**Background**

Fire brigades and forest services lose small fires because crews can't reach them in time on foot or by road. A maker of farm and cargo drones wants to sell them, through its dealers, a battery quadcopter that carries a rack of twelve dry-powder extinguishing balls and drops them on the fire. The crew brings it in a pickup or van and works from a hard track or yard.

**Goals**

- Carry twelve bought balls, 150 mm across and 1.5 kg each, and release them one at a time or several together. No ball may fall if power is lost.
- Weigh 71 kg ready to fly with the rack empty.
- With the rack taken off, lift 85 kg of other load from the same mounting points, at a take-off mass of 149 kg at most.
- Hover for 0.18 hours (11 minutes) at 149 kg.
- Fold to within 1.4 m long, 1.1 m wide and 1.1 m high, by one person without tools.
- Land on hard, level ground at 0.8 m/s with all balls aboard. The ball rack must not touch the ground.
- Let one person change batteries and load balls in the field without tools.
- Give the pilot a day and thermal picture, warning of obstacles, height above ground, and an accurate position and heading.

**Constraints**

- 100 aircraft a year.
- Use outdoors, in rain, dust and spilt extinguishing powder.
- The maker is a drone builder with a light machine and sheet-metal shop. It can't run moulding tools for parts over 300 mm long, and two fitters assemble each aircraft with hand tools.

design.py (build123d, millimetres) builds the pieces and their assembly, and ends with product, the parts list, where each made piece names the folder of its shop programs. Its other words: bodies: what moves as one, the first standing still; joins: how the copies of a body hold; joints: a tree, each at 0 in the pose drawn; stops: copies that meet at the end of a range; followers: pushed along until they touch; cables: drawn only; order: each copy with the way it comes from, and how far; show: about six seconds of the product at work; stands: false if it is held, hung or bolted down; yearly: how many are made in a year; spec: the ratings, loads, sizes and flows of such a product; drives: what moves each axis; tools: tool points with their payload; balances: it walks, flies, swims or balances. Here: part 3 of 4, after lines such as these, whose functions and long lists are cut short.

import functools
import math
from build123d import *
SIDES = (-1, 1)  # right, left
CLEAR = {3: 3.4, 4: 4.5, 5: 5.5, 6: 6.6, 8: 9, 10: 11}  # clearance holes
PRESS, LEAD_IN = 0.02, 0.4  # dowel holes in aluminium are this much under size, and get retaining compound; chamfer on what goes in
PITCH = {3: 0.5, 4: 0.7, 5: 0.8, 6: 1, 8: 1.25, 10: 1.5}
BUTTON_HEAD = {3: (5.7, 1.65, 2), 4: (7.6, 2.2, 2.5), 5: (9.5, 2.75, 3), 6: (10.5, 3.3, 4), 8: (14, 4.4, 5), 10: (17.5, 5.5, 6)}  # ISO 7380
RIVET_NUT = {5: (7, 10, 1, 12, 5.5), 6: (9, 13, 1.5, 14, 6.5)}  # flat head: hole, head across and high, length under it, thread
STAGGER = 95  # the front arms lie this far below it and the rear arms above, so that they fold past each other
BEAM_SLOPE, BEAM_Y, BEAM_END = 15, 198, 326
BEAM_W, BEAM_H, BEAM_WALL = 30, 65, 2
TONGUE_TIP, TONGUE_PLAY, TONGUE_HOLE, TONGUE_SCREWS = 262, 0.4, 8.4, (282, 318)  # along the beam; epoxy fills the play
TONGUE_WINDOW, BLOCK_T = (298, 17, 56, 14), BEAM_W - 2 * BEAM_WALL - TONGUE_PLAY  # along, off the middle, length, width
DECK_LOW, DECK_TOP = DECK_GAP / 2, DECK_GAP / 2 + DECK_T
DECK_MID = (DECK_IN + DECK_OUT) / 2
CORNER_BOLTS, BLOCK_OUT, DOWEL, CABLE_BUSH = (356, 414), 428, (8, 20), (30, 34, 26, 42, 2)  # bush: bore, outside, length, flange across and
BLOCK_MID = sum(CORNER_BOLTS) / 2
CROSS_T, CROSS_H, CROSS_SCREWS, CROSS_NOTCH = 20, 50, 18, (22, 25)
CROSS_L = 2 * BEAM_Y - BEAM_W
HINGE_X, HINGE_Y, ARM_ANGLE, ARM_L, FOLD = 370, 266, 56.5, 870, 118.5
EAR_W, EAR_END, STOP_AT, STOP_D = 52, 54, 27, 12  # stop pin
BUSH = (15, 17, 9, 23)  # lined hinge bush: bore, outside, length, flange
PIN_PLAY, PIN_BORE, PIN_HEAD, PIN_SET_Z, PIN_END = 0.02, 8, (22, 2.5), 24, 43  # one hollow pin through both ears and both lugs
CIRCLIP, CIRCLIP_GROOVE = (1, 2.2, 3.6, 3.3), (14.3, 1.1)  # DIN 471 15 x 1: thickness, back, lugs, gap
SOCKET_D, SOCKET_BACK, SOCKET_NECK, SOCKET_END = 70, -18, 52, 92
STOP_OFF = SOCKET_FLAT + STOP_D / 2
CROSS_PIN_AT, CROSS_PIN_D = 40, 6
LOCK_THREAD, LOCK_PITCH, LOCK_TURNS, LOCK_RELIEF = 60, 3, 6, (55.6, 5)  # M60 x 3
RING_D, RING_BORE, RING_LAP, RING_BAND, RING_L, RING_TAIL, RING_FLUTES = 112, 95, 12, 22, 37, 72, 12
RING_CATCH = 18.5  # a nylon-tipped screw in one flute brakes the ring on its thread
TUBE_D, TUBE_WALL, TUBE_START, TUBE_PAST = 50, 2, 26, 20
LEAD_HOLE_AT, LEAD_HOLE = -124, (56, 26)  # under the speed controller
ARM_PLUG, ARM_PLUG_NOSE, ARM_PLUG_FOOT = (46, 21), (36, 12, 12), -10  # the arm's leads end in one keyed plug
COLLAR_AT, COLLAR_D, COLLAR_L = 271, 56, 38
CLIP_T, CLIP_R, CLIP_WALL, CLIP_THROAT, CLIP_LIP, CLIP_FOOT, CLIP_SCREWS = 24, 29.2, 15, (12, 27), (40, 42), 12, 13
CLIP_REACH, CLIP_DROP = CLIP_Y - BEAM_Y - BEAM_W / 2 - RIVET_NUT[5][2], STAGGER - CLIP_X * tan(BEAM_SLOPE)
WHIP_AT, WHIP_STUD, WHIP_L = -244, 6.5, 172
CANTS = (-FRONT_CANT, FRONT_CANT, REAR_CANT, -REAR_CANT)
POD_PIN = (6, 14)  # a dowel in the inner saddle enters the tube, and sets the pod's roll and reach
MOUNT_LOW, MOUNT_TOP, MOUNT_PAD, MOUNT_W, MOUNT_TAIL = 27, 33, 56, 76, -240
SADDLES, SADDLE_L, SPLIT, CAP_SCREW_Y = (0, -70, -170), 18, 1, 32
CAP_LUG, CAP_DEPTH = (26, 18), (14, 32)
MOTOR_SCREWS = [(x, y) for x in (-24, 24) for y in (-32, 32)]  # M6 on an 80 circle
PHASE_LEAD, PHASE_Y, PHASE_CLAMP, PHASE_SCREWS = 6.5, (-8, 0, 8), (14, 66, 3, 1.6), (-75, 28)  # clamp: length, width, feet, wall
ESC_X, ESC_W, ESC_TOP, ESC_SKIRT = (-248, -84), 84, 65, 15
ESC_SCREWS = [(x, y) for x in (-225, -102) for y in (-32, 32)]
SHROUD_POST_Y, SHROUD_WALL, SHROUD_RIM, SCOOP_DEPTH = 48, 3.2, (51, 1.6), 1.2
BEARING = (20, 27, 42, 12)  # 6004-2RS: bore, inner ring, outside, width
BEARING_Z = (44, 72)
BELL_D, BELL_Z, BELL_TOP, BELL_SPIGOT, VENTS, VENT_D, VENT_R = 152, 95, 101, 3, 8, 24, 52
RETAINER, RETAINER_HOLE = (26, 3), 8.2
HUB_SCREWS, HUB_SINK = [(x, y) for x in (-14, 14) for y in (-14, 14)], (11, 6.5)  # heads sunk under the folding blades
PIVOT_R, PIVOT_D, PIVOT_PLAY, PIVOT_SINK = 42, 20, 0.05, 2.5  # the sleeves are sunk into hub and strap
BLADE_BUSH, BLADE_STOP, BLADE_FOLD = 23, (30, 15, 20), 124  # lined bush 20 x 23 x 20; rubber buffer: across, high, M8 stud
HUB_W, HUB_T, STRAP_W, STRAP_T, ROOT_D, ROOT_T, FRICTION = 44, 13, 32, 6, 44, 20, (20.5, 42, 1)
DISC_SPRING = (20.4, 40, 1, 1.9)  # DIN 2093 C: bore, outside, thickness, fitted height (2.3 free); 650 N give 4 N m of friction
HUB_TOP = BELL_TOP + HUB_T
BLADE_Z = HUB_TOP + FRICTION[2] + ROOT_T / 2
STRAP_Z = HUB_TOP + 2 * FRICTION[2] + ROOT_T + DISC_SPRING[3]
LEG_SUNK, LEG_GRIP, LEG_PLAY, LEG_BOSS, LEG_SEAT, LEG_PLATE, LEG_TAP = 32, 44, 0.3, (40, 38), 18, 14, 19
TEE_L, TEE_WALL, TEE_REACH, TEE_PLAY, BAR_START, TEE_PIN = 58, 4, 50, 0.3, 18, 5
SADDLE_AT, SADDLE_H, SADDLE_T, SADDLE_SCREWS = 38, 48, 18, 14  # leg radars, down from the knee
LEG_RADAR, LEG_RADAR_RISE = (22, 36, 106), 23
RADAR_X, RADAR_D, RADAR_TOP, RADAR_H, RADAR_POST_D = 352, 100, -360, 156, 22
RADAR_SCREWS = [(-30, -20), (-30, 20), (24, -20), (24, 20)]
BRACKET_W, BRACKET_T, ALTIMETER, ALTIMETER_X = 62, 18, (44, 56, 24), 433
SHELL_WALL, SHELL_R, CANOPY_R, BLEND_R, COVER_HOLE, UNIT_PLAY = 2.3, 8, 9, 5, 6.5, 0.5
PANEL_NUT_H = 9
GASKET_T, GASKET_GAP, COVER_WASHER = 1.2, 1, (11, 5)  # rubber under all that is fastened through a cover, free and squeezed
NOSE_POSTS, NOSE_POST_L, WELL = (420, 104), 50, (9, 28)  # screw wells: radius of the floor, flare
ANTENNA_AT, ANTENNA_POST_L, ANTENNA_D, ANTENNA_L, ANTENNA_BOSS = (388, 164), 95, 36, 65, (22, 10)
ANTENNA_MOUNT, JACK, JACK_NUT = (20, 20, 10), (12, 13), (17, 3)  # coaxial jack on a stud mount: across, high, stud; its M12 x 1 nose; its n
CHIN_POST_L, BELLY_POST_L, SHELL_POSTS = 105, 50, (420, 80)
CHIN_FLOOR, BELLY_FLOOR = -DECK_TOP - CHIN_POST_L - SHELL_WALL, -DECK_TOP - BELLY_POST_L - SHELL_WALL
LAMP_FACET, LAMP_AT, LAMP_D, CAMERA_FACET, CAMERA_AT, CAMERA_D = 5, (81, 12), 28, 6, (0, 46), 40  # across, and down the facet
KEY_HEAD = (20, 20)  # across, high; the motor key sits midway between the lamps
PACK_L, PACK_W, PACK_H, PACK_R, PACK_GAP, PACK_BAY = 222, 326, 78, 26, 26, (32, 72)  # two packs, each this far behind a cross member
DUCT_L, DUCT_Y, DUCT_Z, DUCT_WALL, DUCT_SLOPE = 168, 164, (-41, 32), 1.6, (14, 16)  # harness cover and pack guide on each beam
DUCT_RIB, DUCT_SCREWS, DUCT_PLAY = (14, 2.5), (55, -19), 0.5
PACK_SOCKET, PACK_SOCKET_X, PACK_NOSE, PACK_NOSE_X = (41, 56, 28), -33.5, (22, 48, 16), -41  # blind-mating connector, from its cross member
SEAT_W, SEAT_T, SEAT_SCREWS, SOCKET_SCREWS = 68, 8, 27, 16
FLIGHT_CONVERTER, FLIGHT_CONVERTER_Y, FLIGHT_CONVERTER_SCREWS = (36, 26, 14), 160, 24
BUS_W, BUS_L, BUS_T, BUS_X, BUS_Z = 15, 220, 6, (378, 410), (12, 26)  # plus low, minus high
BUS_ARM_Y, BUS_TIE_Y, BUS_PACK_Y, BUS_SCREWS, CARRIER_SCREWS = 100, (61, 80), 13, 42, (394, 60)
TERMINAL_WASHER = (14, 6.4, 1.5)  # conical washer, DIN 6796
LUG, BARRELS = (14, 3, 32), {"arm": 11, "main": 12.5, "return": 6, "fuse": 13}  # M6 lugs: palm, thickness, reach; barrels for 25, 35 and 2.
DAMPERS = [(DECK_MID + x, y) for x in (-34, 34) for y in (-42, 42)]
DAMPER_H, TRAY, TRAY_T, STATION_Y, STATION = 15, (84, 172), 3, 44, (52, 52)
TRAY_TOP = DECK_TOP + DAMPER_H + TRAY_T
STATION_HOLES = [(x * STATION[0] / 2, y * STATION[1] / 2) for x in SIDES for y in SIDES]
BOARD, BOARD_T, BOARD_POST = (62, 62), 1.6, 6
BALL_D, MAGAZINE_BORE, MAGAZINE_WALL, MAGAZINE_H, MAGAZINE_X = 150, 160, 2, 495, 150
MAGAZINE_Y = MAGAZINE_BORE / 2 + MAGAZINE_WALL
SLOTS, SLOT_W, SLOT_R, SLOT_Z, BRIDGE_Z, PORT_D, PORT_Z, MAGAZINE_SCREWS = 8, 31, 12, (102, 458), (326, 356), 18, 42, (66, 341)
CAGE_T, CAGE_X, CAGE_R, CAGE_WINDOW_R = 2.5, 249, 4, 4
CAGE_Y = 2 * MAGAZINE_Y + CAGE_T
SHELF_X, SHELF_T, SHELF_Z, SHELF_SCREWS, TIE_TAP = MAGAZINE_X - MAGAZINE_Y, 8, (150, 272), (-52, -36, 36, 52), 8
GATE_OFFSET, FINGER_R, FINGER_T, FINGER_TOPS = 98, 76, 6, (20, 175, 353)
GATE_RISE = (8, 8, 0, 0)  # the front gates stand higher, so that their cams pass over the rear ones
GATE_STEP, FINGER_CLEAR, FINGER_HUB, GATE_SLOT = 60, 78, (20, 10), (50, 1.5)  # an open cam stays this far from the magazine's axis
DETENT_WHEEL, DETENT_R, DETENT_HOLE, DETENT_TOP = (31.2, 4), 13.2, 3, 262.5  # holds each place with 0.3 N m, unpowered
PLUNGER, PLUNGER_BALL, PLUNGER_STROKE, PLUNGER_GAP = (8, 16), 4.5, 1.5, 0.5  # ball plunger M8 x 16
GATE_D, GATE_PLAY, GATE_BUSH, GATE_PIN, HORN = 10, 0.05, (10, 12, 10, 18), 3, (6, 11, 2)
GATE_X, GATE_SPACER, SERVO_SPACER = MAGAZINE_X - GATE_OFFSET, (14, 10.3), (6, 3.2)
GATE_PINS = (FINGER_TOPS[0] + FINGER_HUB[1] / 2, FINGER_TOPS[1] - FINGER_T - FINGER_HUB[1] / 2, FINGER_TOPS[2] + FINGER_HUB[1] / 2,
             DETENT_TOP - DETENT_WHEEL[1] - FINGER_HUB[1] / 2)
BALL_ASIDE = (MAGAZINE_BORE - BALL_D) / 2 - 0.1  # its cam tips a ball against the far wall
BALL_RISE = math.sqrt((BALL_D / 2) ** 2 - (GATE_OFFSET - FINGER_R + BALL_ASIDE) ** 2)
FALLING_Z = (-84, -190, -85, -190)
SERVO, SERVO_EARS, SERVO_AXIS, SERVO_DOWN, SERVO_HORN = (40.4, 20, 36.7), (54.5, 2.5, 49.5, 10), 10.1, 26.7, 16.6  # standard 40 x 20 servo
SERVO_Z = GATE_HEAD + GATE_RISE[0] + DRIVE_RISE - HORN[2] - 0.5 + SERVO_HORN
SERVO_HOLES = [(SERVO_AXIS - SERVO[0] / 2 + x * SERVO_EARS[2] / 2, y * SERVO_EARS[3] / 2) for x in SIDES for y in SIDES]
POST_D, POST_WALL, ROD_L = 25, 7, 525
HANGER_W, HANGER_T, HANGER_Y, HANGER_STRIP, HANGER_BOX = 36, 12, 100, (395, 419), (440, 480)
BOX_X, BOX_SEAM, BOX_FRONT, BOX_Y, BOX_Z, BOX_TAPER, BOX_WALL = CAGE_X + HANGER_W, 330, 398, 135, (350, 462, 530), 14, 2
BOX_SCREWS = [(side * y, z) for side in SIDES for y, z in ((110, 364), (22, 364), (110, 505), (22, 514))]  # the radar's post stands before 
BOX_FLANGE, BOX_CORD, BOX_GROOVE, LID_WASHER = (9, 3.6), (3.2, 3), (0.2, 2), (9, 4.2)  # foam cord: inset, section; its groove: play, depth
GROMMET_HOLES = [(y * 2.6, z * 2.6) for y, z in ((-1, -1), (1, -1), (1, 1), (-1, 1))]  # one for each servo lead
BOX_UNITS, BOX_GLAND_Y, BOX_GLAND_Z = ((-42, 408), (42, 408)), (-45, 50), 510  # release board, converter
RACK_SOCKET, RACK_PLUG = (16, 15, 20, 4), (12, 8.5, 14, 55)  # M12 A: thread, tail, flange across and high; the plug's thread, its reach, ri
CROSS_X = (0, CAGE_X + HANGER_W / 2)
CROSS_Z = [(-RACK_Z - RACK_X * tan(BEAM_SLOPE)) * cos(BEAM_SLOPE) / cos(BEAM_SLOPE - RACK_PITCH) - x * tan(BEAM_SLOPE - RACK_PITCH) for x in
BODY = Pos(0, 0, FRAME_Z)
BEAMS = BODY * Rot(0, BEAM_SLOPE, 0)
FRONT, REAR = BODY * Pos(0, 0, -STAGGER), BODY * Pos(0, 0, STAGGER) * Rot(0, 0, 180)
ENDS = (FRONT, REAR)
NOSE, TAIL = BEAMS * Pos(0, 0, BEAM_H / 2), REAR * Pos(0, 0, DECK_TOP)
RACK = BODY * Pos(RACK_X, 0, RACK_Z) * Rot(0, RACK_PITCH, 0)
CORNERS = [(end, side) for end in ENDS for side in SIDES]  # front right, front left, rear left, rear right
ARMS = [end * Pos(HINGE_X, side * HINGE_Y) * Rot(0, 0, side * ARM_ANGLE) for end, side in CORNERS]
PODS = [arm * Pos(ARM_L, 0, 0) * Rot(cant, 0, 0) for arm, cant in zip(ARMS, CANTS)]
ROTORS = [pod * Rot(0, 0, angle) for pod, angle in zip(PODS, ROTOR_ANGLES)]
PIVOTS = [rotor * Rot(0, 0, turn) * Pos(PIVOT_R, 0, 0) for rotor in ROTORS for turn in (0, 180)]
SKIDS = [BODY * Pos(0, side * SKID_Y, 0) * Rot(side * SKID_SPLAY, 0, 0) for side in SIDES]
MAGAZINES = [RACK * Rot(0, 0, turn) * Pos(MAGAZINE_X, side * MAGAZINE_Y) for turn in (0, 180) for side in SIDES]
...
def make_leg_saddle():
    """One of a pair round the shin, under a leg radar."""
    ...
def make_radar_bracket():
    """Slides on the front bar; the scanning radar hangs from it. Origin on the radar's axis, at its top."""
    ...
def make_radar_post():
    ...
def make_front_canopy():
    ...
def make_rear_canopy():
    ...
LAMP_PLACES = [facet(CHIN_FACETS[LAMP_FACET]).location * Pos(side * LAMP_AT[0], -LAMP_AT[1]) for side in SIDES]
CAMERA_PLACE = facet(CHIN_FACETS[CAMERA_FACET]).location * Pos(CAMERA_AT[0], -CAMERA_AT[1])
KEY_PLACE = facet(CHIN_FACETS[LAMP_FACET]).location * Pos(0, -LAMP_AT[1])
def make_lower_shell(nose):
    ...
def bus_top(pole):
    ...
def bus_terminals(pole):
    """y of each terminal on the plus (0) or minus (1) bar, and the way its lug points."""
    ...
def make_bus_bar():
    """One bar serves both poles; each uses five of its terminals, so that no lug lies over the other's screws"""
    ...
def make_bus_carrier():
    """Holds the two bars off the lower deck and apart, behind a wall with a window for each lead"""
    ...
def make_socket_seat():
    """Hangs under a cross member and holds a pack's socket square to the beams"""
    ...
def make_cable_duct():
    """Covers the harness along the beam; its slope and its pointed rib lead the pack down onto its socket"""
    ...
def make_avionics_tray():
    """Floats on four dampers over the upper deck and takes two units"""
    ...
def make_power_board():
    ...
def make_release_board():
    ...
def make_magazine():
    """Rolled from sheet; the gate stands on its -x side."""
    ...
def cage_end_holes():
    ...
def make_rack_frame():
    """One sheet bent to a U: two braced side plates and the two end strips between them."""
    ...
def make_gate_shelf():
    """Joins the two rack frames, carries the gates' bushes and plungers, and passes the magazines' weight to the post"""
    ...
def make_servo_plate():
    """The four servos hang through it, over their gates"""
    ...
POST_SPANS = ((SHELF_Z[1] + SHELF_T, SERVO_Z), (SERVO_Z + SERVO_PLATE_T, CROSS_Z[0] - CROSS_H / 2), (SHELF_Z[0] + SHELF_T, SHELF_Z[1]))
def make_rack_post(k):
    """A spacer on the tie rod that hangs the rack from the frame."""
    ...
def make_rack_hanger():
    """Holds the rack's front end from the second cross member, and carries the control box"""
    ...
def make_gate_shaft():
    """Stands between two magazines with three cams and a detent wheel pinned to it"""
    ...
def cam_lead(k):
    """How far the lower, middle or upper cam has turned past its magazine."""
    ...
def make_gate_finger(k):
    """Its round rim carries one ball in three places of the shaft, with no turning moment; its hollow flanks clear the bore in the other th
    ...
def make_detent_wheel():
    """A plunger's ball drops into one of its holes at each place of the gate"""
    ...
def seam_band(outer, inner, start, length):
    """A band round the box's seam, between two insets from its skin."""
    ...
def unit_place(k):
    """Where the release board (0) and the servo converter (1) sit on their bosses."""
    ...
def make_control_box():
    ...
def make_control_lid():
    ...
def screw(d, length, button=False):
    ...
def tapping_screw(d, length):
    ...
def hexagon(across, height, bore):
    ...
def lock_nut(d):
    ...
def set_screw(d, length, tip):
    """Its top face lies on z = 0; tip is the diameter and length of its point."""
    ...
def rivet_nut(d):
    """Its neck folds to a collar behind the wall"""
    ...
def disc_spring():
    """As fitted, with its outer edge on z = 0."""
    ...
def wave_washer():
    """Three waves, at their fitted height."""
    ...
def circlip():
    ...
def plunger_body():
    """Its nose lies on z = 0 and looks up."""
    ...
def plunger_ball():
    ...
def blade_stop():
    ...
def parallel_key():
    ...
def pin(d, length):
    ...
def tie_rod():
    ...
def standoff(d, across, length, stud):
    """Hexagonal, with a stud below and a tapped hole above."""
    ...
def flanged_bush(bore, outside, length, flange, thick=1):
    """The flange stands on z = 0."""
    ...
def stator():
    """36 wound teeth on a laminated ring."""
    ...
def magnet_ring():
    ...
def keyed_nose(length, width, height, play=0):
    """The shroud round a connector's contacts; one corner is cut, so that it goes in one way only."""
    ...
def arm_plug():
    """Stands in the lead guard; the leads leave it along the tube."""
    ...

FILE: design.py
def speed_controller():
    (tail, nose), lid = ESC_X, ESC_TOP - 6
    with BuildPart() as case:
        extrude(outline([(tail, ESC_SKIRT, 3), (nose, ESC_SKIRT), (nose, ESC_TOP, 5), (tail, ESC_TOP, 6)], Plane.XZ), ESC_W / 2, both=True)
        with Locations(((tail + nose) / 2, 0, 0)):
            Box(2 * (nose - tail), MOUNT_W + 1, MOUNT_TOP, align=UP, mode=Mode.SUBTRACT)
        with Locations(*[(x, 0, lid) for x in range(tail + 34, nose - 12, 11)]):
            Box(5, ESC_W, ESC_TOP, align=UP, mode=Mode.SUBTRACT)  # fins
        with Locations(*[(tail + 16, side * ESC_W / 2, MOUNT_TOP + 4) for side in SIDES]):
            Box(10, 8, ESC_TOP, align=UP, mode=Mode.SUBTRACT)
        for x, y in ESC_SCREWS:
            hole((x, y, MOUNT_TOP), Z, 4, 9)
        with Locations((LEAD_HOLE_AT, 0, MOUNT_TOP)):
            add(keyed_nose(*ARM_PLUG_NOSE, -PRESS), mode=Mode.SUBTRACT)
    return case.part


def whip():
    """Points along z from the tube's skin."""
    with BuildPart() as part:
        revolve(turned([(0, -5), (WHIP_STUD / 2 - 0.05, -5), (WHIP_STUD / 2 - 0.05, 0), (10, 0), (6, 12), (5.5, 50), (4, WHIP_L - 3), (2, WHIP_L), (0, WHIP_L)]), Axis.Z)
    return part.part


def satellite_antenna():
    """Screws onto its jack, over the jack's nut."""
    with BuildPart() as part:
        revolve(turned([(0, 0), (ANTENNA_D / 2, 0), (ANTENNA_D / 2, ANTENNA_L, 3), (0, ANTENNA_L)]), Axis.Z)
        hole((0, 0, 0), Z, JACK_NUT[0] + 4, JACK_NUT[1] - 0.5)
        hole((0, 0, 0), Z, JACK[0], JACK[1] - 2)
    return part.part


def antenna_mount():
    """The canopy lies on z = 0; the coaxial lead leaves sideways, under it."""
    across, high, stud = ANTENNA_MOUNT
    with BuildPart() as part:
        boss((0, 0, 0), -Z, across, high)
        boss((0, 0, -high), -Z, 6, stud)
        boss((0, 0, 0), Z, *JACK)
    return part.part


def panel_unit(d, depth):
    """A round lamp or camera: bezel and lens outside, threaded barrel through the shell."""
    with BuildPart() as part:
        bezel = [(d / 2, 0), (d / 2 + 2.5, 0), (d / 2 + 1.5, 1.6), (d / 2 - 2, 1.6), (d / 2 - 3, 0.4), (0, 1.1)]
        revolve(turned([(0, -depth), (d / 2, -depth), *[(r, z + GASKET_GAP) for r, z in bezel]]), Axis.Z)
    return part.part


def leg_radar():
    with BuildPart() as part:
        with Locations((SADDLE_T + LEG_RADAR[0] / 2, 0, LEG_RADAR_RISE)):
            Box(*LEG_RADAR)
        fillet(part.edges().filter_by(Axis.Z), 4)
        for z in SIDES:
            hole((SADDLE_T, 0, z * SADDLE_SCREWS), X, 4, 10)
    return part.part


def scanning_radar():
    with BuildPart() as part:
        r = RADAR_D / 2
        revolve(turned([(0, -RADAR_H), (r, -RADAR_H, 6), (r, -40), (r - 3, -38), (r - 3, 0, 2), (0, 0)]), Axis.Z)
        for x, y in RADAR_SCREWS:
            hole((x, y, 0), -Z, 4, 10)
    return part.part


def altimeter():
    with BuildPart() as part:
        with Locations((0, 0, -ALTIMETER[2] / 2)):
            Box(*ALTIMETER)
        fillet(part.edges().filter_by(Axis.Z), 5)
        for side in SIDES:
            hole((0, side * 22, 0), -Z, CLEAR[3], ALTIMETER[2])
            hole((0, side * 22, -4), -Z, 7, ALTIMETER[2])
    return part.part


def battery_pack():
    """Hangs between the beams on two flanges; a bay under its +x end sits down on the socket."""
    dock = PACK_L / 2 + PACK_GAP
    with BuildPart() as pack:
        Box(PACK_L, PACK_W, PACK_H)
        fillet(pack.edges().filter_by(Axis.Z), PACK_R)
        with Locations((0, 0, BEAM_H / 2)):
            Box(PACK_L - 60, 2 * BEAM_Y + BEAM_W - 6, (PACK_H - BEAM_H) / 2, align=UP)
        with Locations((PACK_L / 2 - PACK_BAY[0] / 2, 0, PACK_SOCKET[2] / 2 + 1 - PACK_H)):
            Box(*PACK_BAY, PACK_H, align=UP, mode=Mode.SUBTRACT)
        with Locations((dock + PACK_NOSE_X, 0, PACK_SOCKET[2] / 2 + 1)):
            add(keyed_nose(*PACK_NOSE, 0.3), mode=Mode.SUBTRACT)
        with Locations(*[(0, side * DUCT_Y, -PACK_H / 2) for side in SIDES]):
            Box(DUCT_RIB[0] + 2 * DUCT_PLAY, 2 * (DUCT_RIB[1] + DUCT_PLAY), (PACK_H + BEAM_H) / 2, align=UP, mode=Mode.SUBTRACT)
        with Locations(*[(-20, side * 95, PACK_H / 2) for side in SIDES]):
            Box(100, 28, 30, mode=Mode.SUBTRACT)  # grips
        for side in SIDES:
            hole((0, side * BEAM_Y, BEAM_H / 2), Z, CLEAR[6], PACK_H)
            hole((0, side * BEAM_Y, BEAM_H / 2), Z, RIVET_NUT[6][1] + 1, RIVET_NUT[6][2])  # seats on the rivet nut's head
    return pack.part


def battery_plug():
    """Fixed to the frame; both poles and the management board's contacts float in one keyed shroud."""
    with BuildPart() as plug:
        with Locations((PACK_SOCKET_X, 0, 0)):
            Box(*PACK_SOCKET)
        with Locations((PACK_NOSE_X, 0, PACK_SOCKET[2] / 2)):
            add(keyed_nose(*PACK_NOSE))
        chamfer(plug.edges().group_by(Axis.Z)[-1], 2)
        for side in SIDES:
            hole((PACK_NOSE_X, side * SOCKET_SCREWS, -PACK_SOCKET[2] / 2), Z, 4, 10)
    return plug.part


def thumb_screw():
    with BuildPart() as part:
        revolve(turned([(0, -20), (3, -20), (3, 0), (12, 0), (12, 5), (0, 5)]), Axis.Z)
    return part.part


def cable_lug(barrel):
    palm, thick, reach = LUG
    with BuildPart() as lug:
        with Locations((4, 0, 0)):
            Box(22, palm, thick, align=UP)
        boss((11, 0, barrel / 2 + 0.2), X, barrel, reach - 11)
        hole((0, 0, 0), Z, 6.4, thick)
    return lug.part


def flight_converter():
    length, width, height = FLIGHT_CONVERTER
    with BuildPart() as unit:
        Box(2 * FLIGHT_CONVERTER_SCREWS + 10, width, 3, align=UP)
        Box(length, width, height, align=UP)
        for side in SIDES:
            hole((side * FLIGHT_CONVERTER_SCREWS, 0, 0), Z, CLEAR[4], 3)
    return unit.part


def damper():
    with BuildPart() as part:
        Cylinder(7.5, DAMPER_H, align=UP)
        boss((0, 0, 0), -Z, 4, 10)
        hole((0, 0, DAMPER_H), -Z, 4, 4)
    return part.part


def cased_unit(height):
    """An electronics module on a flange with four holes."""
    with BuildPart() as unit:
        Box(STATION[0] + 8, STATION[1] + 8, 3, align=UP)
        Box(STATION[0] - 8, STATION[1] + 8, height, align=UP)
        chamfer(unit.edges().group_by(Axis.Z)[-1], 2)
        for x, y in STATION_HOLES:
            hole((x, y, 0), Z, CLEAR[3], 3)
    return unit.part


def grommet():
    """For a 16 mm hole in a 2 mm wall; it grips four leads."""
    with BuildPart() as part:
        revolve(turned([(0, -BOX_WALL - 2), (10, -BOX_WALL - 2), (10, -BOX_WALL), (8, -BOX_WALL), (8, 0), (10, 0), (10, 2), (0, 2)]), Axis.Z)
        for x, y in GROMMET_HOLES:
            hole((x, y, 2), -Z, 3, BOX_WALL + 4)
    return part.part


def lid_cord():
    """Lies in the box's groove, and is drawn at its free height."""
    return seam_band(BOX_CORD[0], sum(BOX_CORD), BOX_SEAM - BOX_GROOVE[1], BOX_CORD[1])


def rack_socket():
    """Its flange seals on z = 0."""
    d, tail, flange, high = RACK_SOCKET
    with BuildPart() as socket:
        boss((0, 0, 0), -Z, d, tail)
        boss((0, 0, 0), Z, flange, high)
        hole((0, 0, high), -Z, RACK_PLUG[0], RACK_PLUG[1] + 0.5)
    return socket.part


def rack_plug():
    d, reach, ring, length = RACK_PLUG
    with BuildPart() as plug:
        for across, low, high in ((d, 0, reach), (20, reach, ring), (19, ring, length - 10), (17.4, length - 10, length)):
            boss((0, 0, low), Z, across, high - low)
    return plug.part


def motor_key():
    """Screws into a socket like the rack's; the motors get no orders without it."""
    with BuildPart() as key:
        boss((0, 0, 0), Z, *RACK_PLUG[:2])
        boss((0, 0, RACK_PLUG[1]), Z, *KEY_HEAD)
    return key.part


def servo_case():
    middle = SERVO_AXIS - SERVO[0] / 2
    with BuildPart() as case:
        with Locations((middle, 0, -SERVO_DOWN)):
            Box(*SERVO, align=UP)
        with Locations((middle, 0, 0)):
            Box(SERVO_EARS[0], SERVO[1], SERVO_EARS[1], align=UP)
        boss((0, 0, SERVO[2] - SERVO_DOWN), Z, 13, 1.6)
        hole((0, 0, SERVO[2] - SERVO_DOWN + 1.6), -Z, 6, 6)
        for x, y in SERVO_HOLES:
            hole((x, y, 0), Z, 4.4, SERVO_EARS[1])
    return case.part


def servo_output():
    """The 25-tooth spline with its two-armed metal horn."""
    with BuildPart() as output:
        boss((0, 0, SERVO[2] - SERVO_DOWN - 4), Z, 5.9, 8)
        boss((0, 0, SERVO_HORN), -Z, 9, 4.5)
        with BuildSketch(Plane.XY.offset(SERVO_HORN)):
            SlotOverall(2 * HORN[1], HORN[0])
        extrude(amount=-HORN[2])
    return output.part


def ball():
    with BuildPart() as part:
        Sphere(BALL_D / 2)
    return part.part


# ======== Where the small parts lie
LEGS = [(1, -1), (1, 1), (-1, 1), (-1, -1)]  # end and side, in the order of CORNERS
FLIP, ALONG_ARM = Rot(180, 0, 0), Rot(0, 90, 0)
BRACKET = BODY * Pos(RADAR_X, 0, RADAR_TOP)
SHINS = [skid * SHIN_PLACE for skid in SKIDS]
SERVOS = [RACK * Pos(0, 0, SERVO_Z + rise - GATE_RISE[0]) * seat for seat, rise in zip(SERVO_SEATS, GATE_RISE)]
SERVO_PLACES = [servo * Pos(x, y, 0) for servo in SERVOS for x, y in SERVO_HOLES]
UNITS = [STATIONS[k] for k in (0, 3, 2)]  # flight controller, radio, converter
TONGUE_PLACES = [BEAMS * facing((end * x, side * (BEAM_Y - BEAM_W / 2), 0), -side * Y) for end, side in LEGS for x in TONGUE_SCREWS]
CROSS_PLACES = [member * facing((0, side * (CROSS_L / 2 + BEAM_WALL), z * CROSS_SCREWS), side * Y) for side in SIDES for member in CROSS_MEMBERS for z in SIDES]

CLIP_PLACES = [clip * facing((0, CLIP_FOOT - CLIP_REACH, z * CLIP_SCREWS - CLIP_DROP), Y) for clip in CLIPS for z in SIDES]
TERMINALS = ("arm", "arm", "main", "tap", "main"), ("arm", "arm", "tap", "main", "main")  # front and rear; a tap has a fuse on plus and a small lug on minus
LUGS = [(("fuse", "return")[pole] if use == "tap" else use, end * Pos(BUS_X[pole], y, bus_top(pole)) * Rot(0, 0, turn))
        for end, uses in zip(ENDS, TERMINALS) for pole in (0, 1) for use, (y, turn) in zip(uses, bus_terminals(pole))]
LUG_PLACES = {kind: [place for use, place in LUGS if use == kind] for kind in BARRELS}
DUCTS = [pack * Rot(0, 0, 90 - 90 * side) for pack in PACKS for side in SIDES]
DUCT_NUT_PLACES = [duct * facing((end * DUCT_SCREWS[0], CROSS_L / 2, DUCT_SCREWS[1]), -Y) for duct in DUCTS for end in SIDES]
SOCKET_SCREW_PLACES = [dock * Pos(PACK_NOSE_X, side * SOCKET_SCREWS, 2 - PACK_SOCKET[2] / 2 - SEAT_T) * FLIP for dock in DOCKS for side in SIDES]
CONVERTER_PLACE = FRONT * Pos(DECK_MID, -FLIGHT_CONVERTER_Y, DECK_TOP)
PLUNGER_PLACES = [gate * Pos(-DETENT_R, 0, DETENT_TOP + PLUNGER_GAP) * FLIP for gate in GATES]
SPACER_PLACES = [gate * Pos(0, 0, SHELF_Z[0] + SHELF_T + 1 - rise if rise else DETENT_TOP) for gate, rise in zip(GATES, GATE_RISE)]
LID_PLACES = [RACK * facing((BOX_SEAM + 3, y, z), X) for y, z in BOX_SCREWS]
LEG_BOLT_PLACES = [skid * facing(on_leg(end, LEG_BOLT_AT), side * Y) for end, side in LEGS for skid in [SKIDS[side > 0]]]
TEE_PIN_PLACES = [tee_place(*leg) * Rot(90, 0, 0) * Pos(0, 0, -20) for leg in LEGS]
BAR_PIN_PLACES = [bar_place(end) * Pos(0, 0, z) * Rot(90, 0, 0) * Pos(0, 0, -length / 2) for end, length in ((1, 40), (-1, 30)) for z in bar_pins(end)]
GATE_PIN_PLACES = [gate * Pos(0, 0, z) * Rot(90, 0, 0) * Pos(0, 0, -FINGER_HUB[0] / 2) for z in GATE_PINS for gate in GATES]
HEAD_SEAT = math.sqrt(MAGAZINE_BORE ** 2 - BUTTON_HEAD[4][0] ** 2) / 2  # where a screw's head bears inside a magazine
MAGAZINE_PLACES = [magazine * facing((0, side * HEAD_SEAT, z), -side * Y) for magazine, side in zip(MAGAZINES, 2 * SIDES) for z in MAGAZINE_SCREWS]
TIE_PLACES = [magazine * facing((-HEAD_SEAT, 0, z + SHELF_T / 2), X) for magazine in MAGAZINES for z in SHELF_Z]
SHELF_PLACES = [RACK * facing((x, side * CAGE_Y, z + SHELF_T / 2), side * Y) for side in SIDES for x in SHELF_SCREWS for z in SHELF_Z]
COVER_PLACES = [FRONT * Pos(NOSE_POSTS[0], side * NOSE_POSTS[1], DECK_TOP + NOSE_POST_L + SHELL_WALL) for side in SIDES]
COVER_PLACES += [end * Pos(SHELL_POSTS[0], side * SHELL_POSTS[1], floor) * FLIP for end, floor in ((REAR, BELLY_FLOOR), (FRONT, CHIN_FLOOR)) for side in SIDES]
ANTENNA_PLACES = [TAIL * Pos(ANTENNA_AT[0], side * ANTENNA_AT[1], ANTENNA_POST_L + SHELL_WALL) for side in SIDES]
GROMMET_PLACE, SOCKET_PLACE = RACK * facing((BOX_X, BOX_GLAND_Y[0], BOX_GLAND_Z), -X), RACK * Pos((BOX_X + BOX_SEAM) / 2, BOX_GLAND_Y[1], BOX_Z[2])
PLUG_PLACE = SOCKET_PLACE * Pos(0, 0, RACK_SOCKET[3] - RACK_PLUG[1])
CABLE_BUSH_PLACES = [end * facing((BLOCK_MID, side * (BEAM_Y + BLOCK_T / 2), 0), side * Y) for end, side in CORNERS]
CLIP_NUT_PLACES = [place * Pos(0, 0, -CLIP_FOOT - RIVET_NUT[5][2]) for place in CLIP_PLACES]
CATCH_PLACES = [arm * facing((EAR_END - RING_LAP + RING_CATCH, 0, -LOCK_THREAD / 2 - 20), -Z) for arm in ARMS]
BALL_PLACES = [magazine * Pos(x, 0, z) for magazine, falling, rise in zip(MAGAZINES, FALLING_Z, GATE_RISE)
               for x, z in ((0, falling), *[(BALL_ASIDE, top + rise + BALL_RISE) for top in FINGER_TOPS[1:]])]


def copies(piece, places):
    return [place * piece for place in places]


if __name__ == "__main__":
    assembly = Compound(children=[
        BEAMS * Pos(0, -BEAM_Y, 0) * make_beam(-1),  # Right beam-1
        BEAMS * Pos(0, BEAM_Y, 0) * make_beam(1),  # Left beam-1
        *copies(make_cross_member(), CROSS_MEMBERS),  # Cross member
        *copies(screw(6, 12), CROSS_PLACES),  # Cross member screw, thread lock
        *copies(make_corner_block(), [BODY * Rot(0, 90 - 90 * end, 0) * Pos(0, side * BEAM_Y, -STAGGER) for end, side in LEGS]),  # Corner block
        *copies(screw(8, 30, True), TONGUE_PLACES),  # Tongue screw, thread lock
        *copies(flanged_bush(*CABLE_BUSH), CABLE_BUSH_PLACES),  # Cable bush
        *copies(pin(*DOWEL), [end * Pos(BLOCK_MID, side * BEAM_Y, 0) * Rot(flip, 0, 0) * Pos(0, 0, DECK_TOP - 0.5 - DOWEL[1]) for flip in (180, 0) for end, side in CORNERS]),  # Deck dowel
        *copies(make_lower_deck(), [end * Pos(0, 0, -DECK_TOP) for end in ENDS]),  # Lower deck
        *copies(make_upper_deck(), [end * Pos(0, 0, DECK_LOW) for end in ENDS]),  # Upper deck
        *copies(screw(8, 90), [end * Pos(x, side * BEAM_Y, DECK_TOP) for end, side in CORNERS for x in CORNER_BOLTS]),  # Corner bolt, thread lock
        *copies(flanged_bush(*BUSH), [arm * Rot(flip, 0, 0) * Pos(0, 0, -DECK_LOW) for flip in (0, 180) for arm in ARMS]),  # Hinge bush
        *copies(pin(STOP_D, 80), [end * Pos(*on_arm(STOP_AT, STOP_OFF, side), -40) for end, side in CORNERS]),  # Stop pin
        *copies(make_arm_clip(), CLIPS),  # Arm clip
        *copies(rivet_nut(5), CLIP_NUT_PLACES),  # Clip rivet nut
        *copies(screw(5, 25), CLIP_PLACES),  # Clip screw, nylon patch
        # arms
        *copies(make_arm_socket(), [arm * ALONG_ARM for arm in ARMS]),  # Arm socket
        *copies(make_hinge_pin(), ARMS),  # Hinge pin
        *copies(circlip(), [arm * Pos(0, 0, CIRCLIP_Z + (CIRCLIP_GROOVE[1] - CIRCLIP[0]) / 2) for arm in ARMS]),  # Hinge circlip
        *copies(make_lock_ring(), [arm * Pos(EAR_END - RING_LAP, 0, 0) * ALONG_ARM for arm in ARMS]),  # Lock ring
        *copies(set_screw(4, 10, (2.5, 0.75)), [arm * facing((-PIN_R - 10, 0, z * PIN_SET_Z), -X) for arm in ARMS for z in SIDES]),  # Pin set screw, thread lock
        *copies(set_screw(8, 20, (4, 2)), CATCH_PLACES),  # Ring brake screw
        ARMS[0] * make_arm_tube(CANTS[0]),  # Front right arm tube-1
        ARMS[1] * make_arm_tube(CANTS[1]),  # Front left arm tube-1
        ARMS[2] * make_arm_tube(CANTS[2]),  # Rear left arm tube-1
        ARMS[3] * make_arm_tube(CANTS[3]),  # Rear right arm tube-1
        *copies(pin(CROSS_PIN_D, 55), [arm * Pos(CROSS_PIN_AT, 0, -27.5) for arm in ARMS]),  # Cross pin
        *copies(make_arm_collar(), [arm * Pos(COLLAR_AT - COLLAR_L / 2, 0, 0) * ALONG_ARM for arm in ARMS]),  # Arm collar
        ARMS[3] * Pos(ARM_L + WHIP_AT, 0, -TUBE_D / 2) * FLIP * whip(),  # Whip antenna-1
        # motor pods
        *copies(make_lead_guard(), [pod * Pos(LEAD_HOLE_AT, 0, 0) for pod in PODS]),  # Lead guard
        *copies(make_motor_mount(), PODS),  # Motor mount
        *copies(pin(*POD_PIN), [pod * Pos(SADDLES[2], 0, MOUNT_TOP - POD_PIN[1]) for pod in PODS]),  # Pod dowel
        *copies(make_phase_clamp(), [pod * Pos(PHASE_SCREWS[0], 0, MOUNT_TOP) for pod in PODS]),  # Phase lead clamp
        *copies(screw(3, 10, True), [pod * Pos(PHASE_SCREWS[0], side * PHASE_SCREWS[1], MOUNT_TOP + PHASE_CLAMP[2]) for pod in PODS for side in SIDES]),  # Lead clamp screw, nylon patch
        *copies(make_clamp_cap(), [pod * Pos(x, 0, 0) for pod in PODS for x in SADDLES]),  # Clamp cap
        *copies(screw(5, 30), [pod * Pos(x, side * CAP_SCREW_Y, -CAP_LUG[1]) * FLIP for pod in PODS for x in SADDLES for side in SIDES]),  # Clamp screw, thread lock
        *copies(speed_controller(), PODS),  # Speed controller
        *copies(arm_plug(), [pod * Pos(LEAD_HOLE_AT, 0, 0) for pod in PODS]),  # Arm plug
        *copies(screw(4, 12), [pod * Pos(x, y, MOUNT_LOW) * FLIP for pod in PODS for x, y in ESC_SCREWS]),  # Controller screw, thread lock
        *copies(make_motor_shroud(), PODS),  # Motor shroud
        *copies(screw(4, 10), [pod * Pos(0, side * SHROUD_POST_Y, MOUNT_LOW - 4) * FLIP for pod in PODS for side in SIDES]),  # Shroud screw, nylon patch
        *copies(make_motor_base(), PODS),  # Motor base
        *copies(screw(6, 16), [pod * Pos(x, y, MOUNT_LOW) * FLIP for pod in PODS for x, y in MOTOR_SCREWS]),  # Motor screw, thread lock
        *copies(parallel_key(), [pod * KEY_SEAT.location for pod in PODS]),  # Stator key
        *copies(stator(), PODS),  # Motor stator
        *copies(make_sleeve(BEARING[2], BEARING[1] + 0.2, BEARING[3]), [pod * Pos(0, 0, z) for pod in PODS for z in BEARING_Z]),  # Bearing outer ring
        *copies(make_sleeve(BEARING[1], BEARING[0], BEARING[3]), [pod * Pos(0, 0, z) for pod in PODS for z in BEARING_Z]),  # Bearing inner ring
        *copies(wave_washer(), [pod * Pos(0, 0, WAVE_Z) for pod in PODS]),  # Wave washer
        *copies(make_bearing_spacer(), [rotor * Pos(0, 0, BEARING_Z[1] - SPACER_L) for rotor in ROTORS]),  # Bearing spacer
        *copies(make_motor_shaft(), ROTORS),  # Motor shaft
        *copies(make_retainer(), [rotor * Pos(0, 0, BEARING_Z[0] - RETAINER[1]) for rotor in ROTORS]),  # Retainer
        *copies(screw(8, 20, True), [rotor * Pos(0, 0, BEARING_Z[0] - RETAINER[1]) * FLIP for rotor in ROTORS]),  # Retainer screw, thread lock
        *copies(magnet_ring(), ROTORS),  # Motor rotor
        *copies(make_motor_bell(), ROTORS),  # Motor bell
        *copies(make_hub(), [rotor * Pos(0, 0, BELL_TOP) for rotor in ROTORS]),  # Propeller hub
        *copies(screw(6, 20), [rotor * Pos(x, y, HUB_TOP - HUB_SINK[1]) for rotor in ROTORS for x, y in HUB_SCREWS]),  # Hub screw, thread lock
        *copies(blade_stop(), [rotor * Pos(0, 0, HUB_TOP) for rotor in ROTORS]),  # Blade stop
        *copies(make_blade_sleeve(), [pivot * Pos(0, 0, HUB_TOP - PIVOT_SINK) for pivot in PIVOTS]),  # Blade sleeve
        *copies(make_sleeve(FRICTION[1], FRICTION[0], FRICTION[2]), [pivot * Pos(0, 0, z) for pivot in PIVOTS for z in (HUB_TOP, BLADE_Z + ROOT_T / 2)]),  # Friction washer
        *copies(make_blade(1), [PIVOTS[k] * Pos(0, 0, BLADE_Z) for k in (0, 1, 4, 5)]),  # Anticlockwise blade
        *copies(make_blade(-1), [PIVOTS[k] * Pos(0, 0, BLADE_Z) for k in (2, 3, 6, 7)]),  # Clockwise blade
        *copies(make_sleeve(BLADE_BUSH, PIVOT_D, ROOT_T), [pivot * Pos(0, 0, BLADE_Z - ROOT_T / 2) for pivot in PIVOTS]),  # Blade bush
        *copies(make_hub_strap(), [rotor * Pos(0, 0, STRAP_Z) for rotor in ROTORS]),  # Hub strap
        *copies(disc_spring(), [pivot * Pos(0, 0, STRAP_Z - DISC_SPRING[3]) for pivot in PIVOTS]),  # Disc spring
        *copies(screw(10, 45, True), [pivot * Pos(0, 0, STRAP_Z + STRAP_T) for pivot in PIVOTS]),  # Blade bolt, thread lock
        # undercarriage
        *copies(make_skid(), SKIDS),  # Skid
        leg_socket_place(1, -1) * make_leg_socket(1, -1),  # Front right leg socket-1
        leg_socket_place(1, 1) * make_leg_socket(1, 1),  # Front left leg socket-1
        leg_socket_place(-1, 1) * make_leg_socket(-1, 1),  # Rear left leg socket-1
        leg_socket_place(-1, -1) * make_leg_socket(-1, -1),  # Rear right leg socket-1
        *copies(screw(6, 45), [place * Pos(0, 0, LEG_SEAT) for place in LEG_BOLT_PLACES]),  # Leg bolt
        *copies(lock_nut(6), [place * Pos(0, 0, -LEG_SEAT) * FLIP for place in LEG_BOLT_PLACES]),  # Leg nut
        *copies(make_tee(1), [tee_place(*leg) for leg in LEGS[:2]]),  # Front tee
        *copies(make_tee(-1), [tee_place(*leg) for leg in LEGS[2:]]),  # Rear tee
        bar_place(1) * make_cross_bar(1),  # Front bar-1
        bar_place(-1) * make_cross_bar(-1),  # Rear bar-1
        *copies(make_sleeve(TEE_PIN, 3, 40), TEE_PIN_PLACES + BAR_PIN_PLACES[:3]),  # Tee pin
        *copies(make_sleeve(TEE_PIN, 3, 30), BAR_PIN_PLACES[3:]),  # Rear bar pin
        *copies(make_leg_saddle(), [shin * Rot(0, 0, turn) for shin in SHINS for turn in (0, 180)]),  # Leg saddle
        *copies(leg_radar(), SHINS),  # Leg radar
        *copies(screw(4, 45), [shin * facing((-SADDLE_T, 0, z * SADDLE_SCREWS), -X) for shin in SHINS for z in SIDES]),  # Saddle screw, nylon patch
        BRACKET * make_radar_bracket(),  # Radar bracket-1
        BRACKET * Pos(0, 0, BRACKET_T) * make_radar_post(),  # Radar post-1
        *copies(screw(6, 20), [FRONT * Pos(RADAR_X, 0, -DECK_LOW), BRACKET * Pos(0, 0, BRACKET_T - 8) * FLIP]),  # Post screw, thread lock
        BRACKET * scanning_radar(),  # Scanning radar-1
        *copies(screw(4, 25), [BRACKET * Pos(x, y, BRACKET_T) for x, y in RADAR_SCREWS]),  # Radar screw, nylon patch
        BODY * Pos(ALTIMETER_X, 0, RADAR_TOP) * altimeter(),  # Altimeter-1
        *copies(tapping_screw(2.9, 13), [BODY * Pos(ALTIMETER_X, side * 22, RADAR_TOP - 4) * FLIP for side in SIDES]),  # Altimeter screw
        # covers
        NOSE * make_front_canopy(),  # Front canopy-1
        TAIL * make_rear_canopy(),  # Rear canopy-1
        FRONT * make_lower_shell(True),  # Front shell-1
        REAR * make_lower_shell(False),  # Rear shell-1
        *copies(standoff(5, 10, NOSE_POST_L, 8), [FRONT * Pos(NOSE_POSTS[0], side * NOSE_POSTS[1], DECK_TOP) for side in SIDES] + [REAR * Pos(SHELL_POSTS[0], side * SHELL_POSTS[1], -DECK_TOP) * FLIP for side in SIDES]),  # Short standoff
        *copies(make_sleeve(10, 5.3, CHIN_POST_L), [FRONT * Pos(SHELL_POSTS[0], side * SHELL_POSTS[1], -DECK_TOP) * FLIP for side in SIDES]),  # Chin spacer
        *copies(make_sleeve(*COVER_WASHER, GASKET_T), COVER_PLACES),  # Cover washer
        *copies(screw(5, 12, True), [place * Pos(0, 0, GASKET_GAP) for place in COVER_PLACES[:4]]),  # Cover screw, nylon patch
        *copies(screw(5, 120), [place * Pos(0, 0, GASKET_GAP) for place in COVER_PLACES[4:]]),  # Chin screw, nylon patch
        *copies(standoff(6, 10, ANTENNA_POST_L - ANTENNA_MOUNT[1], 8), [TAIL * Pos(ANTENNA_AT[0], side * ANTENNA_AT[1], 0) for side in SIDES]),  # Antenna standoff
        *copies(antenna_mount(), [place * Pos(0, 0, -SHELL_WALL) for place in ANTENNA_PLACES]),  # Antenna mount
        *copies(hexagon(*JACK_NUT, JACK[0]), ANTENNA_PLACES),  # Antenna mount nut
        *copies(make_sleeve(ANTENNA_D, ANTENNA_D - 8, GASKET_T), ANTENNA_PLACES),  # Antenna gasket
        *copies(satellite_antenna(), [place * Pos(0, 0, GASKET_GAP) for place in ANTENNA_PLACES]),  # Satellite antenna
        *copies(make_sleeve(LAMP_D + 5, LAMP_D, GASKET_T), [FRONT * lamp for lamp in LAMP_PLACES]),  # Lamp gasket
        FRONT * CAMERA_PLACE * make_sleeve(CAMERA_D + 5, CAMERA_D, GASKET_T),  # Camera gasket-1
        *copies(panel_unit(LAMP_D, 26), [FRONT * lamp for lamp in LAMP_PLACES]),  # Lamp
        *copies(hexagon(LAMP_D + 5, PANEL_NUT_H, LAMP_D), [FRONT * lamp * Pos(0, 0, -SHELL_WALL) * FLIP for lamp in LAMP_PLACES]),  # Lamp nut
        FRONT * CAMERA_PLACE * panel_unit(CAMERA_D, 46),  # Camera-1
        FRONT * CAMERA_PLACE * Pos(0, 0, -SHELL_WALL) * FLIP * hexagon(CAMERA_D + 6, PANEL_NUT_H, CAMERA_D),  # Camera nut-1
        FRONT * KEY_PLACE * rack_socket(),  # Key socket-1
        FRONT * KEY_PLACE * Pos(0, 0, -SHELL_WALL) * FLIP * hexagon(19, 3, RACK_SOCKET[0]),  # Key socket nut-1
        FRONT * KEY_PLACE * Pos(0, 0, RACK_SOCKET[3] - RACK_PLUG[1]) * motor_key(),  # Motor key-1
        # electrics
        *copies(battery_pack(), PACKS),  # Battery pack
        *copies(battery_plug(), DOCKS),  # Battery plug
        *copies(make_socket_seat(), CROSS_MEMBERS[::-1]),  # Socket seat
        *copies(screw(4, 12), SOCKET_SCREW_PLACES),  # Socket screw, nylon patch
        *copies(screw(5, 16), [member * Pos(0, side * SEAT_SCREWS, -CROSS_H / 2 - SEAT_T) * FLIP for member in CROSS_MEMBERS[::-1] for side in SIDES]),  # Seat screw, nylon patch
        *copies(make_cable_duct(), DUCTS),  # Cable duct
        *copies(rivet_nut(5), DUCT_NUT_PLACES),  # Duct rivet nut
        *copies(screw(5, 16, True), [place * Pos(0, 0, RIVET_NUT[5][2] + 3) for place in DUCT_NUT_PLACES]),  # Duct screw, nylon patch
        *copies(rivet_nut(6), [pack * Pos(0, side * BEAM_Y, BEAM_H / 2) for pack in PACKS for side in SIDES]),  # Pack rivet nut
        *copies(thumb_screw(), [pack * Pos(0, side * BEAM_Y, PACK_H / 2) for pack in PACKS for side in SIDES]),  # Thumb screw
        *copies(make_bus_carrier(), [end * Pos(0, 0, -DECK_LOW) for end in ENDS]),  # Bus carrier
        *copies(screw(4, 10), [end * Pos(CARRIER_SCREWS[0], side * CARRIER_SCREWS[1], 3 - DECK_LOW) for end, side in CORNERS]),  # Carrier screw, nylon patch
        *copies(make_bus_bar(), [end * Pos(BUS_X[pole], 0, bus_top(pole) - BUS_T) for end in ENDS for pole in (0, 1)]),  # Bus bar
        *copies(tapping_screw(4.2, 16), [end * Pos(BUS_X[pole], side * BUS_SCREWS, bus_top(pole)) for end in ENDS for pole in (0, 1) for side in SIDES]),  # Bus bar screw
        *copies(cable_lug(BARRELS["arm"]), LUG_PLACES["arm"]),  # Cable lug
        *copies(cable_lug(BARRELS["main"]), LUG_PLACES["main"]),  # Main lug
        *copies(cable_lug(BARRELS["fuse"]), LUG_PLACES["fuse"]),  # Terminal fuse
        *copies(cable_lug(BARRELS["return"]), LUG_PLACES["return"]),  # Return lug
        *copies(make_sleeve(*TERMINAL_WASHER), [place * Pos(0, 0, LUG[1]) for _, place in LUGS]),  # Terminal washer
        *copies(screw(6, 12, True), [place * Pos(0, 0, LUG[1] + TERMINAL_WASHER[2]) for _, place in LUGS]),  # Terminal screw
        *copies(damper(), [end * Pos(x, y, DECK_TOP) for end in ENDS for x, y in DAMPERS]),  # Tray damper
        *copies(make_avionics_tray(), [end * Pos(DECK_MID, 0, TRAY_TOP - TRAY_T) for end in ENDS]),  # Avionics tray
        *copies(screw(4, 6, True), [end * Pos(x, y, TRAY_TOP) for end in ENDS for x, y in DAMPERS]),  # Tray screw, thread lock
        UNITS[0] * cased_unit(22),  # Flight controller-1
        UNITS[1] * cased_unit(28),  # Radio and satellite receiver-1
        UNITS[2] * cased_unit(32),  # Avionics converter-1
        *copies(screw(3, 6), [unit * Pos(x, y, 3) for unit in UNITS for x, y in STATION_HOLES]),  # Unit screw, thread lock
        CONVERTER_PLACE * flight_converter(),  # Flight converter-1
        *copies(screw(4, 10), [CONVERTER_PLACE * Pos(side * FLIGHT_CONVERTER_SCREWS, 0, 3) for side in SIDES]),  # Converter screw, thread lock
        *copies(standoff(3, 5.5, BOARD_POST, 6), [STATIONS[1] * Pos(x, y, 0) for x, y in STATION_HOLES]),  # Board standoff
        STATIONS[1] * Pos(0, 0, BOARD_POST) * make_power_board(),  # Power board-1
        *copies(screw(3, 6), [STATIONS[1] * Pos(x, y, BOARD_POST + BOARD_T) for x, y in STATION_HOLES]),  # Board screw, nylon patch
        # ball rack
        *copies(make_rack_frame(), [RACK, RACK * Rot(0, 0, 180)]),  # Rack frame
        *copies(make_magazine(), MAGAZINES),  # Magazine
        *copies(screw(4, 12, True), MAGAZINE_PLACES),  # Magazine screw
        *copies(lock_nut(4), [place * FLIP * Pos(0, 0, MAGAZINE_Y + CAGE_T - HEAD_SEAT) for place in MAGAZINE_PLACES]),  # Magazine nut
        *copies(screw(4, 8, True), TIE_PLACES),  # Magazine tie screw, thread lock
        *copies(make_gate_shelf(), [RACK * Pos(0, 0, z) for z in SHELF_Z]),  # Gate shelf
        *copies(screw(5, 12, True), SHELF_PLACES),  # Shelf screw, thread lock
        *copies(flanged_bush(*GATE_BUSH), [gate * Pos(0, 0, z + SHELF_T - rise) for z in SHELF_Z for gate, rise in zip(GATES, GATE_RISE)]),  # Gate bush
        *copies(make_gate_shaft(), GATES),  # Gate shaft
        *copies(make_gate_finger(0), [gate * Pos(0, 0, FINGER_TOPS[0]) * Rot(0, 0, cam_lead(0)) for gate in GATES]),  # Lower gate cam
        *copies(make_gate_finger(1), [gate * Pos(0, 0, FINGER_TOPS[1]) * Rot(0, 0, cam_lead(1)) for gate in GATES]),  # Middle gate cam
        *copies(make_gate_finger(2), [gate * Pos(0, 0, FINGER_TOPS[2]) * Rot(0, 0, cam_lead(2)) for gate in GATES]),  # Upper gate cam
        *copies(make_detent_wheel(), [gate * Pos(0, 0, DETENT_TOP) for gate in GATES]),  # Detent wheel
        *copies(plunger_body(), PLUNGER_PLACES),  # Detent plunger
        *copies(plunger_ball(), PLUNGER_PLACES),  # Detent ball
        *copies(make_sleeve(*GATE_SPACER, GATE_RISE[0]), SPACER_PLACES),  # Gate spacer
        *copies(make_sleeve(GATE_PIN, 1.8, FINGER_HUB[0]), GATE_PIN_PLACES),  # Gate pin

        RACK * Pos(0, 0, SERVO_Z) * make_servo_plate(),  # Servo plate-1
        *copies(servo_case(), SERVOS),  # Servo case
        *copies(servo_output(), [gate * Pos(0, 0, SERVO_Z - GATE_RISE[0]) * FLIP for gate in GATES]),  # Servo output
        *copies(make_sleeve(*SERVO_SPACER, GATE_RISE[0]), [place * FLIP for place in SERVO_PLACES[8:]]),  # Servo spacer
        *copies(make_sleeve(7, 3.2, 0.5), [place * Pos(0, 0, SERVO_EARS[1]) for place in SERVO_PLACES]),  # Servo washer
        *copies(screw(3, 6), [place * Pos(0, 0, SERVO_EARS[1] + 0.5) for place in SERVO_PLACES[:8]]),  # Servo screw, thread lock
        *copies(screw(3, 16), [place * Pos(0, 0, SERVO_EARS[1] + 0.5) for place in SERVO_PLACES[8:]]),  # Long servo screw, thread lock
        RACK * Pos(0, 0, POST_SPANS[0][0]) * make_rack_post(0),  # Lower rack post-1
        RACK * Pos(0, 0, POST_SPANS[1][0]) * make_rack_post(1),  # Upper rack post-1
        RACK * Pos(0, 0, POST_SPANS[2][0]) * make_rack_post(2),  # Shelf post-1
        RACK * Pos(0, 0, (SHELF_Z[0] + CROSS_Z[0] + CROSS_H / 2 + ROD_L) / 2) * tie_rod(),  # Tie rod-1
        *copies(lock_nut(10), [RACK * Pos(0, 0, SHELF_Z[0]) * FLIP, CROSS_MEMBERS[0] * Pos(0, 0, CROSS_H / 2)]),  # Tie rod nut
        *copies(make_rack_hanger(), [RACK * Pos(CROSS_X[1], side * HANGER_Y, 0) for side in SIDES]),  # Rack hanger
        *copies(screw(6, 16, True), [RACK * facing((CAGE_X - CAGE_T, y, z), -X) for y, z, _ in cage_end_holes()]),  # Hanger screw, thread lock
        *copies(screw(6, 65), [CROSS_MEMBERS[1] * Pos(0, side * HANGER_Y, CROSS_H / 2) for side in SIDES]),  # Hanger bolt, thread lock
        RACK * make_control_box(),  # Control box-1
        *copies(screw(5, 12, True), [RACK * facing((BOX_X + BOX_WALL, side * HANGER_Y, z), X) for side in SIDES for z in HANGER_BOX]),  # Box screw, thread lock
        RACK * unit_place(0) * make_release_board(),  # Release board-1
        RACK * unit_place(1) * cased_unit(26),  # Servo converter-1
        *copies(tapping_screw(2.9, 9.5), [RACK * unit_place(k) * Pos(x, y, z) for k, z in enumerate((BOARD_T, 3)) for x, y in STATION_HOLES]),  # Boss screw
        GROMMET_PLACE * grommet(),  # Grommet-1
        SOCKET_PLACE * rack_socket(),  # Rack socket-1
        SOCKET_PLACE * Pos(0, 0, -BOX_WALL) * FLIP * hexagon(19, 3, RACK_SOCKET[0]),  # Rack socket nut-1
        PLUG_PLACE * rack_plug(),  # Rack plug-1
        RACK * lid_cord(),  # Lid seal-1
        RACK * make_control_lid(),  # Control box lid-1
        *copies(make_sleeve(*LID_WASHER, GASKET_T), LID_PLACES),  # Lid washer
        *copies(tapping_screw(4.2, 13), [place * Pos(0, 0, GASKET_GAP) for place in LID_PLACES]),  # Lid screw
        *copies(ball(), BALL_PLACES),  # Fire ball
    ])


# ======== The product
def named(piece, count=1, group=0):
    """The names of one group of so many copies."""
    return [f"{piece}-{group * count + k + 1}" for k in range(count)]


def one(piece, k=0):
    return f"{piece}-{k + 1}"


def made(folder, material, finish):
    return {"folder": folder, "material": material, "finish": finish}


def bought(name, material, finish, grams, *threads):
    return {"bought": name, "material": material, "finish": finish, "grams": grams, **({"threads": list(threads)} if threads else {})}


def thread(male, d, start, end, pitch=None):
    return {"male": male, "d": d, "pitch": pitch or PITCH[d], "from": list(start), "to": list(end)}


def steel(name):
    return {"bought": name, "finish": "blackened steel"}


def hex_standoff(d, length, stud, grams):
    return bought(f"hexagon standoff M{d} x {length}, male and female, anodised aluminium", "aluminium", BLACK, grams,
                  thread(True, d, (0, 0, 0), (0, 0, -stud)), thread(False, d, (0, 0, length), (0, 0, length - min(2.5 * d, length - 1))))


def listed(vector):
    return [round(v, 5) for v in vector]


def joint(name, kind, on, moves, place, way=Z, **more):
    return {"name": name, "type": kind, "on": on, "moves": moves, "at": listed(place.position), "axis": listed(heading(place, way)), **more}


def put(names, place, way, travel):
    return {"put": [names] if isinstance(names, str) else names, "from": listed(heading(place, way)), "travel": travel}


def each(piece, places, first=0, travel=30, way=Z):
    """Steps that bring copies in one by one, each along its own axis."""
    return [put(one(piece, first + k), place, way, travel) for k, place in enumerate(places)]


def group(name, first, *steps):
    return {"group": name, "steps": [{"put": [first] if isinstance(first, str) else first}, *steps]}


BLACK, DARK, GREY, ORANGE, NYLON = "#1e1e1d anodised", "#3c3d3e anodised", "#3c3d3e paint", "#ba664a plastic", "#1e1e1d plastic"
T6, T6_STRONG, SHEET = "aluminium 6061-T6", "aluminium 7075-T6", "aluminium 5052-H32"
QUARTERS = ("front right", "front left", "rear left", "rear right")
MOTOR_KIT = "frameless brushless outrunner motor 13836, 37.5 KV, 36 slots, 42 poles, 29 N m lasting, 52 N m peak, sensorless"
PLUNGER_NAME = "ball plunger M8 x 16, slotted, steel, 15 to 30 N, thread lock"
SERVO_NAME = "sealed metal-gear serial-bus servo 40 x 20 with magnetic encoder, 7.4 V, 360 deg, 3.2 N m, 3.5 A stalled"
LAMP_NAME, CAMERA_NAME = "LED lamp 12 V 8 W, M28 barrel with nut", "day and thermal camera 12 V 4 W with Ethernet video, M40 barrel with nut"
PIECES = {
    "Right beam": made("right_beam", T6, BLACK), "Left beam": made("left_beam", T6, BLACK),
    "Cross member": made("cross_member", T6_STRONG, BLACK), "Corner block": made("corner_block", T6_STRONG, BLACK),
    "Lower deck": made("lower_deck", T6_STRONG, BLACK), "Upper deck": made("upper_deck", T6_STRONG, BLACK),
    "Arm clip": made("arm_clip", "acetal (POM)", NYLON), "Arm collar": made("arm_collar", "rubber EPDM", "black rubber"),
    "Arm socket": {**made("arm_socket", T6_STRONG, BLACK), "threads": [thread(True, LOCK_THREAD, (0, 0, SOCKET_NECK + LOCK_RELIEF[1]), (0, 0, SOCKET_END), LOCK_PITCH)]},
    "Lock ring": {**made("lock_ring", T6, BLACK), "threads": [thread(False, LOCK_THREAD, (0, 0, RING_LAP), (0, 0, RING_L), LOCK_PITCH)]},
    "Hinge pin": made("hinge_pin", "stainless steel 420", "stainless steel"),
    "Motor mount": made("motor_mount", T6, BLACK), "Clamp cap": made("clamp_cap", T6, BLACK), "Motor shroud": made("motor_shroud", "PA6-GF30", NYLON),
    "Motor base": made("motor_base", T6, BLACK), "Motor shaft": made("motor_shaft", "stainless steel 420", "stainless steel"),
    "Retainer": made("retainer", "stainless steel 303", "stainless steel"), "Motor bell": made("motor_bell", T6, BLACK),
    "Propeller hub": made("propeller_hub", T6_STRONG, BLACK), "Hub strap": made("hub_strap", T6_STRONG, BLACK),
    "Bearing spacer": made("bearing_spacer", "stainless steel 303", "stainless steel"), "Blade sleeve": made("blade_sleeve", T6_STRONG, DARK),
    "Lead guard": made("lead_guard", "PA12", NYLON), "Phase lead clamp": made("phase_lead_clamp", "PA12", NYLON),
    "Socket seat": made("socket_seat", "PA12", NYLON), "Cable duct": made("cable_duct", "PA12", NYLON),
    "Skid": made("skid", T6, BLACK), "Front bar": made("front_bar", T6, BLACK), "Rear bar": made("rear_bar", T6, BLACK),
    **{f"{corner} leg socket": made(f"{corner.lower().replace(' ', '_')}_leg_socket", T6, BLACK) for corner in ("Front right", "Front left", "Rear left", "Rear right")},
    "Front tee": made("front_tee", "PA12", NYLON), "Rear tee": made("rear_tee", "PA12", NYLON), "Leg saddle": made("leg_saddle", "PA12", NYLON),
    "Radar bracket": made("radar_bracket", "PA12", NYLON), "Radar post": made("radar_post", T6, BLACK),
    "Front canopy": made("front_canopy", "ASA", ORANGE), "Rear canopy": made("rear_canopy", "ASA", ORANGE),
    "Front shell": made("front_shell", "ASA", "#85878a plastic"), "Rear shell": made("rear_shell", "ASA", "#85878a plastic"),
    "Bus carrier": made("bus_carrier", "PA12", NYLON), "Bus bar": made("bus_bar", "copper", "tin"), "Avionics tray": made("avionics_tray", SHEET, BLACK),
    "Power board": made("power_board", "FR4", "green"), "Release board": made("release_board", "FR4", "green"),
    "Rack frame": made("rack_frame", SHEET, GREY), "Magazine": made("magazine", SHEET, GREY), "Gate shelf": made("gate_shelf", T6_STRONG, DARK),
    "Servo plate": made("servo_plate", SHEET, DARK), "Lower rack post": made("lower_rack_post", T6, BLACK), "Upper rack post": made("upper_rack_post", T6, BLACK),
    "Rack hanger": made("rack_hanger", T6, DARK), "Gate shaft": made("gate_shaft", T6_STRONG, DARK),
    "Shelf post": made("shelf_post", T6, BLACK), "Detent wheel": made("detent_wheel", "stainless steel 303", "stainless steel"),
    **{f"{level} gate cam": made(f"{level.lower()}_gate_cam", "acetal (POM)", NYLON) for level in ("Lower", "Middle", "Upper")},
    "Control box": made("control_box", "PA12", "#868aa0 paint"), "Control box lid": made("control_box_lid", "PA12", "#868aa0 paint"),
    **{f"{quarter.capitalize()} arm tube": bought(f"roll-wrapped carbon fibre tube 50 x 46 x 864, cut and drilled by its maker for a cant of {cant} deg",
                                                  "carbon fibre", "#2b2b2a plastic", 400) for quarter, cant in zip(QUARTERS, CANTS)},
    **{f"{hand} blade": bought(f"folding propeller blade for a 63 in rotor, {hand.lower()}, carbon-epoxy laminate on a foam core, solid root, 2300 rpm, in balanced pairs",
                               "carbon fibre", NYLON, 390) for hand in ("Anticlockwise", "Clockwise")},
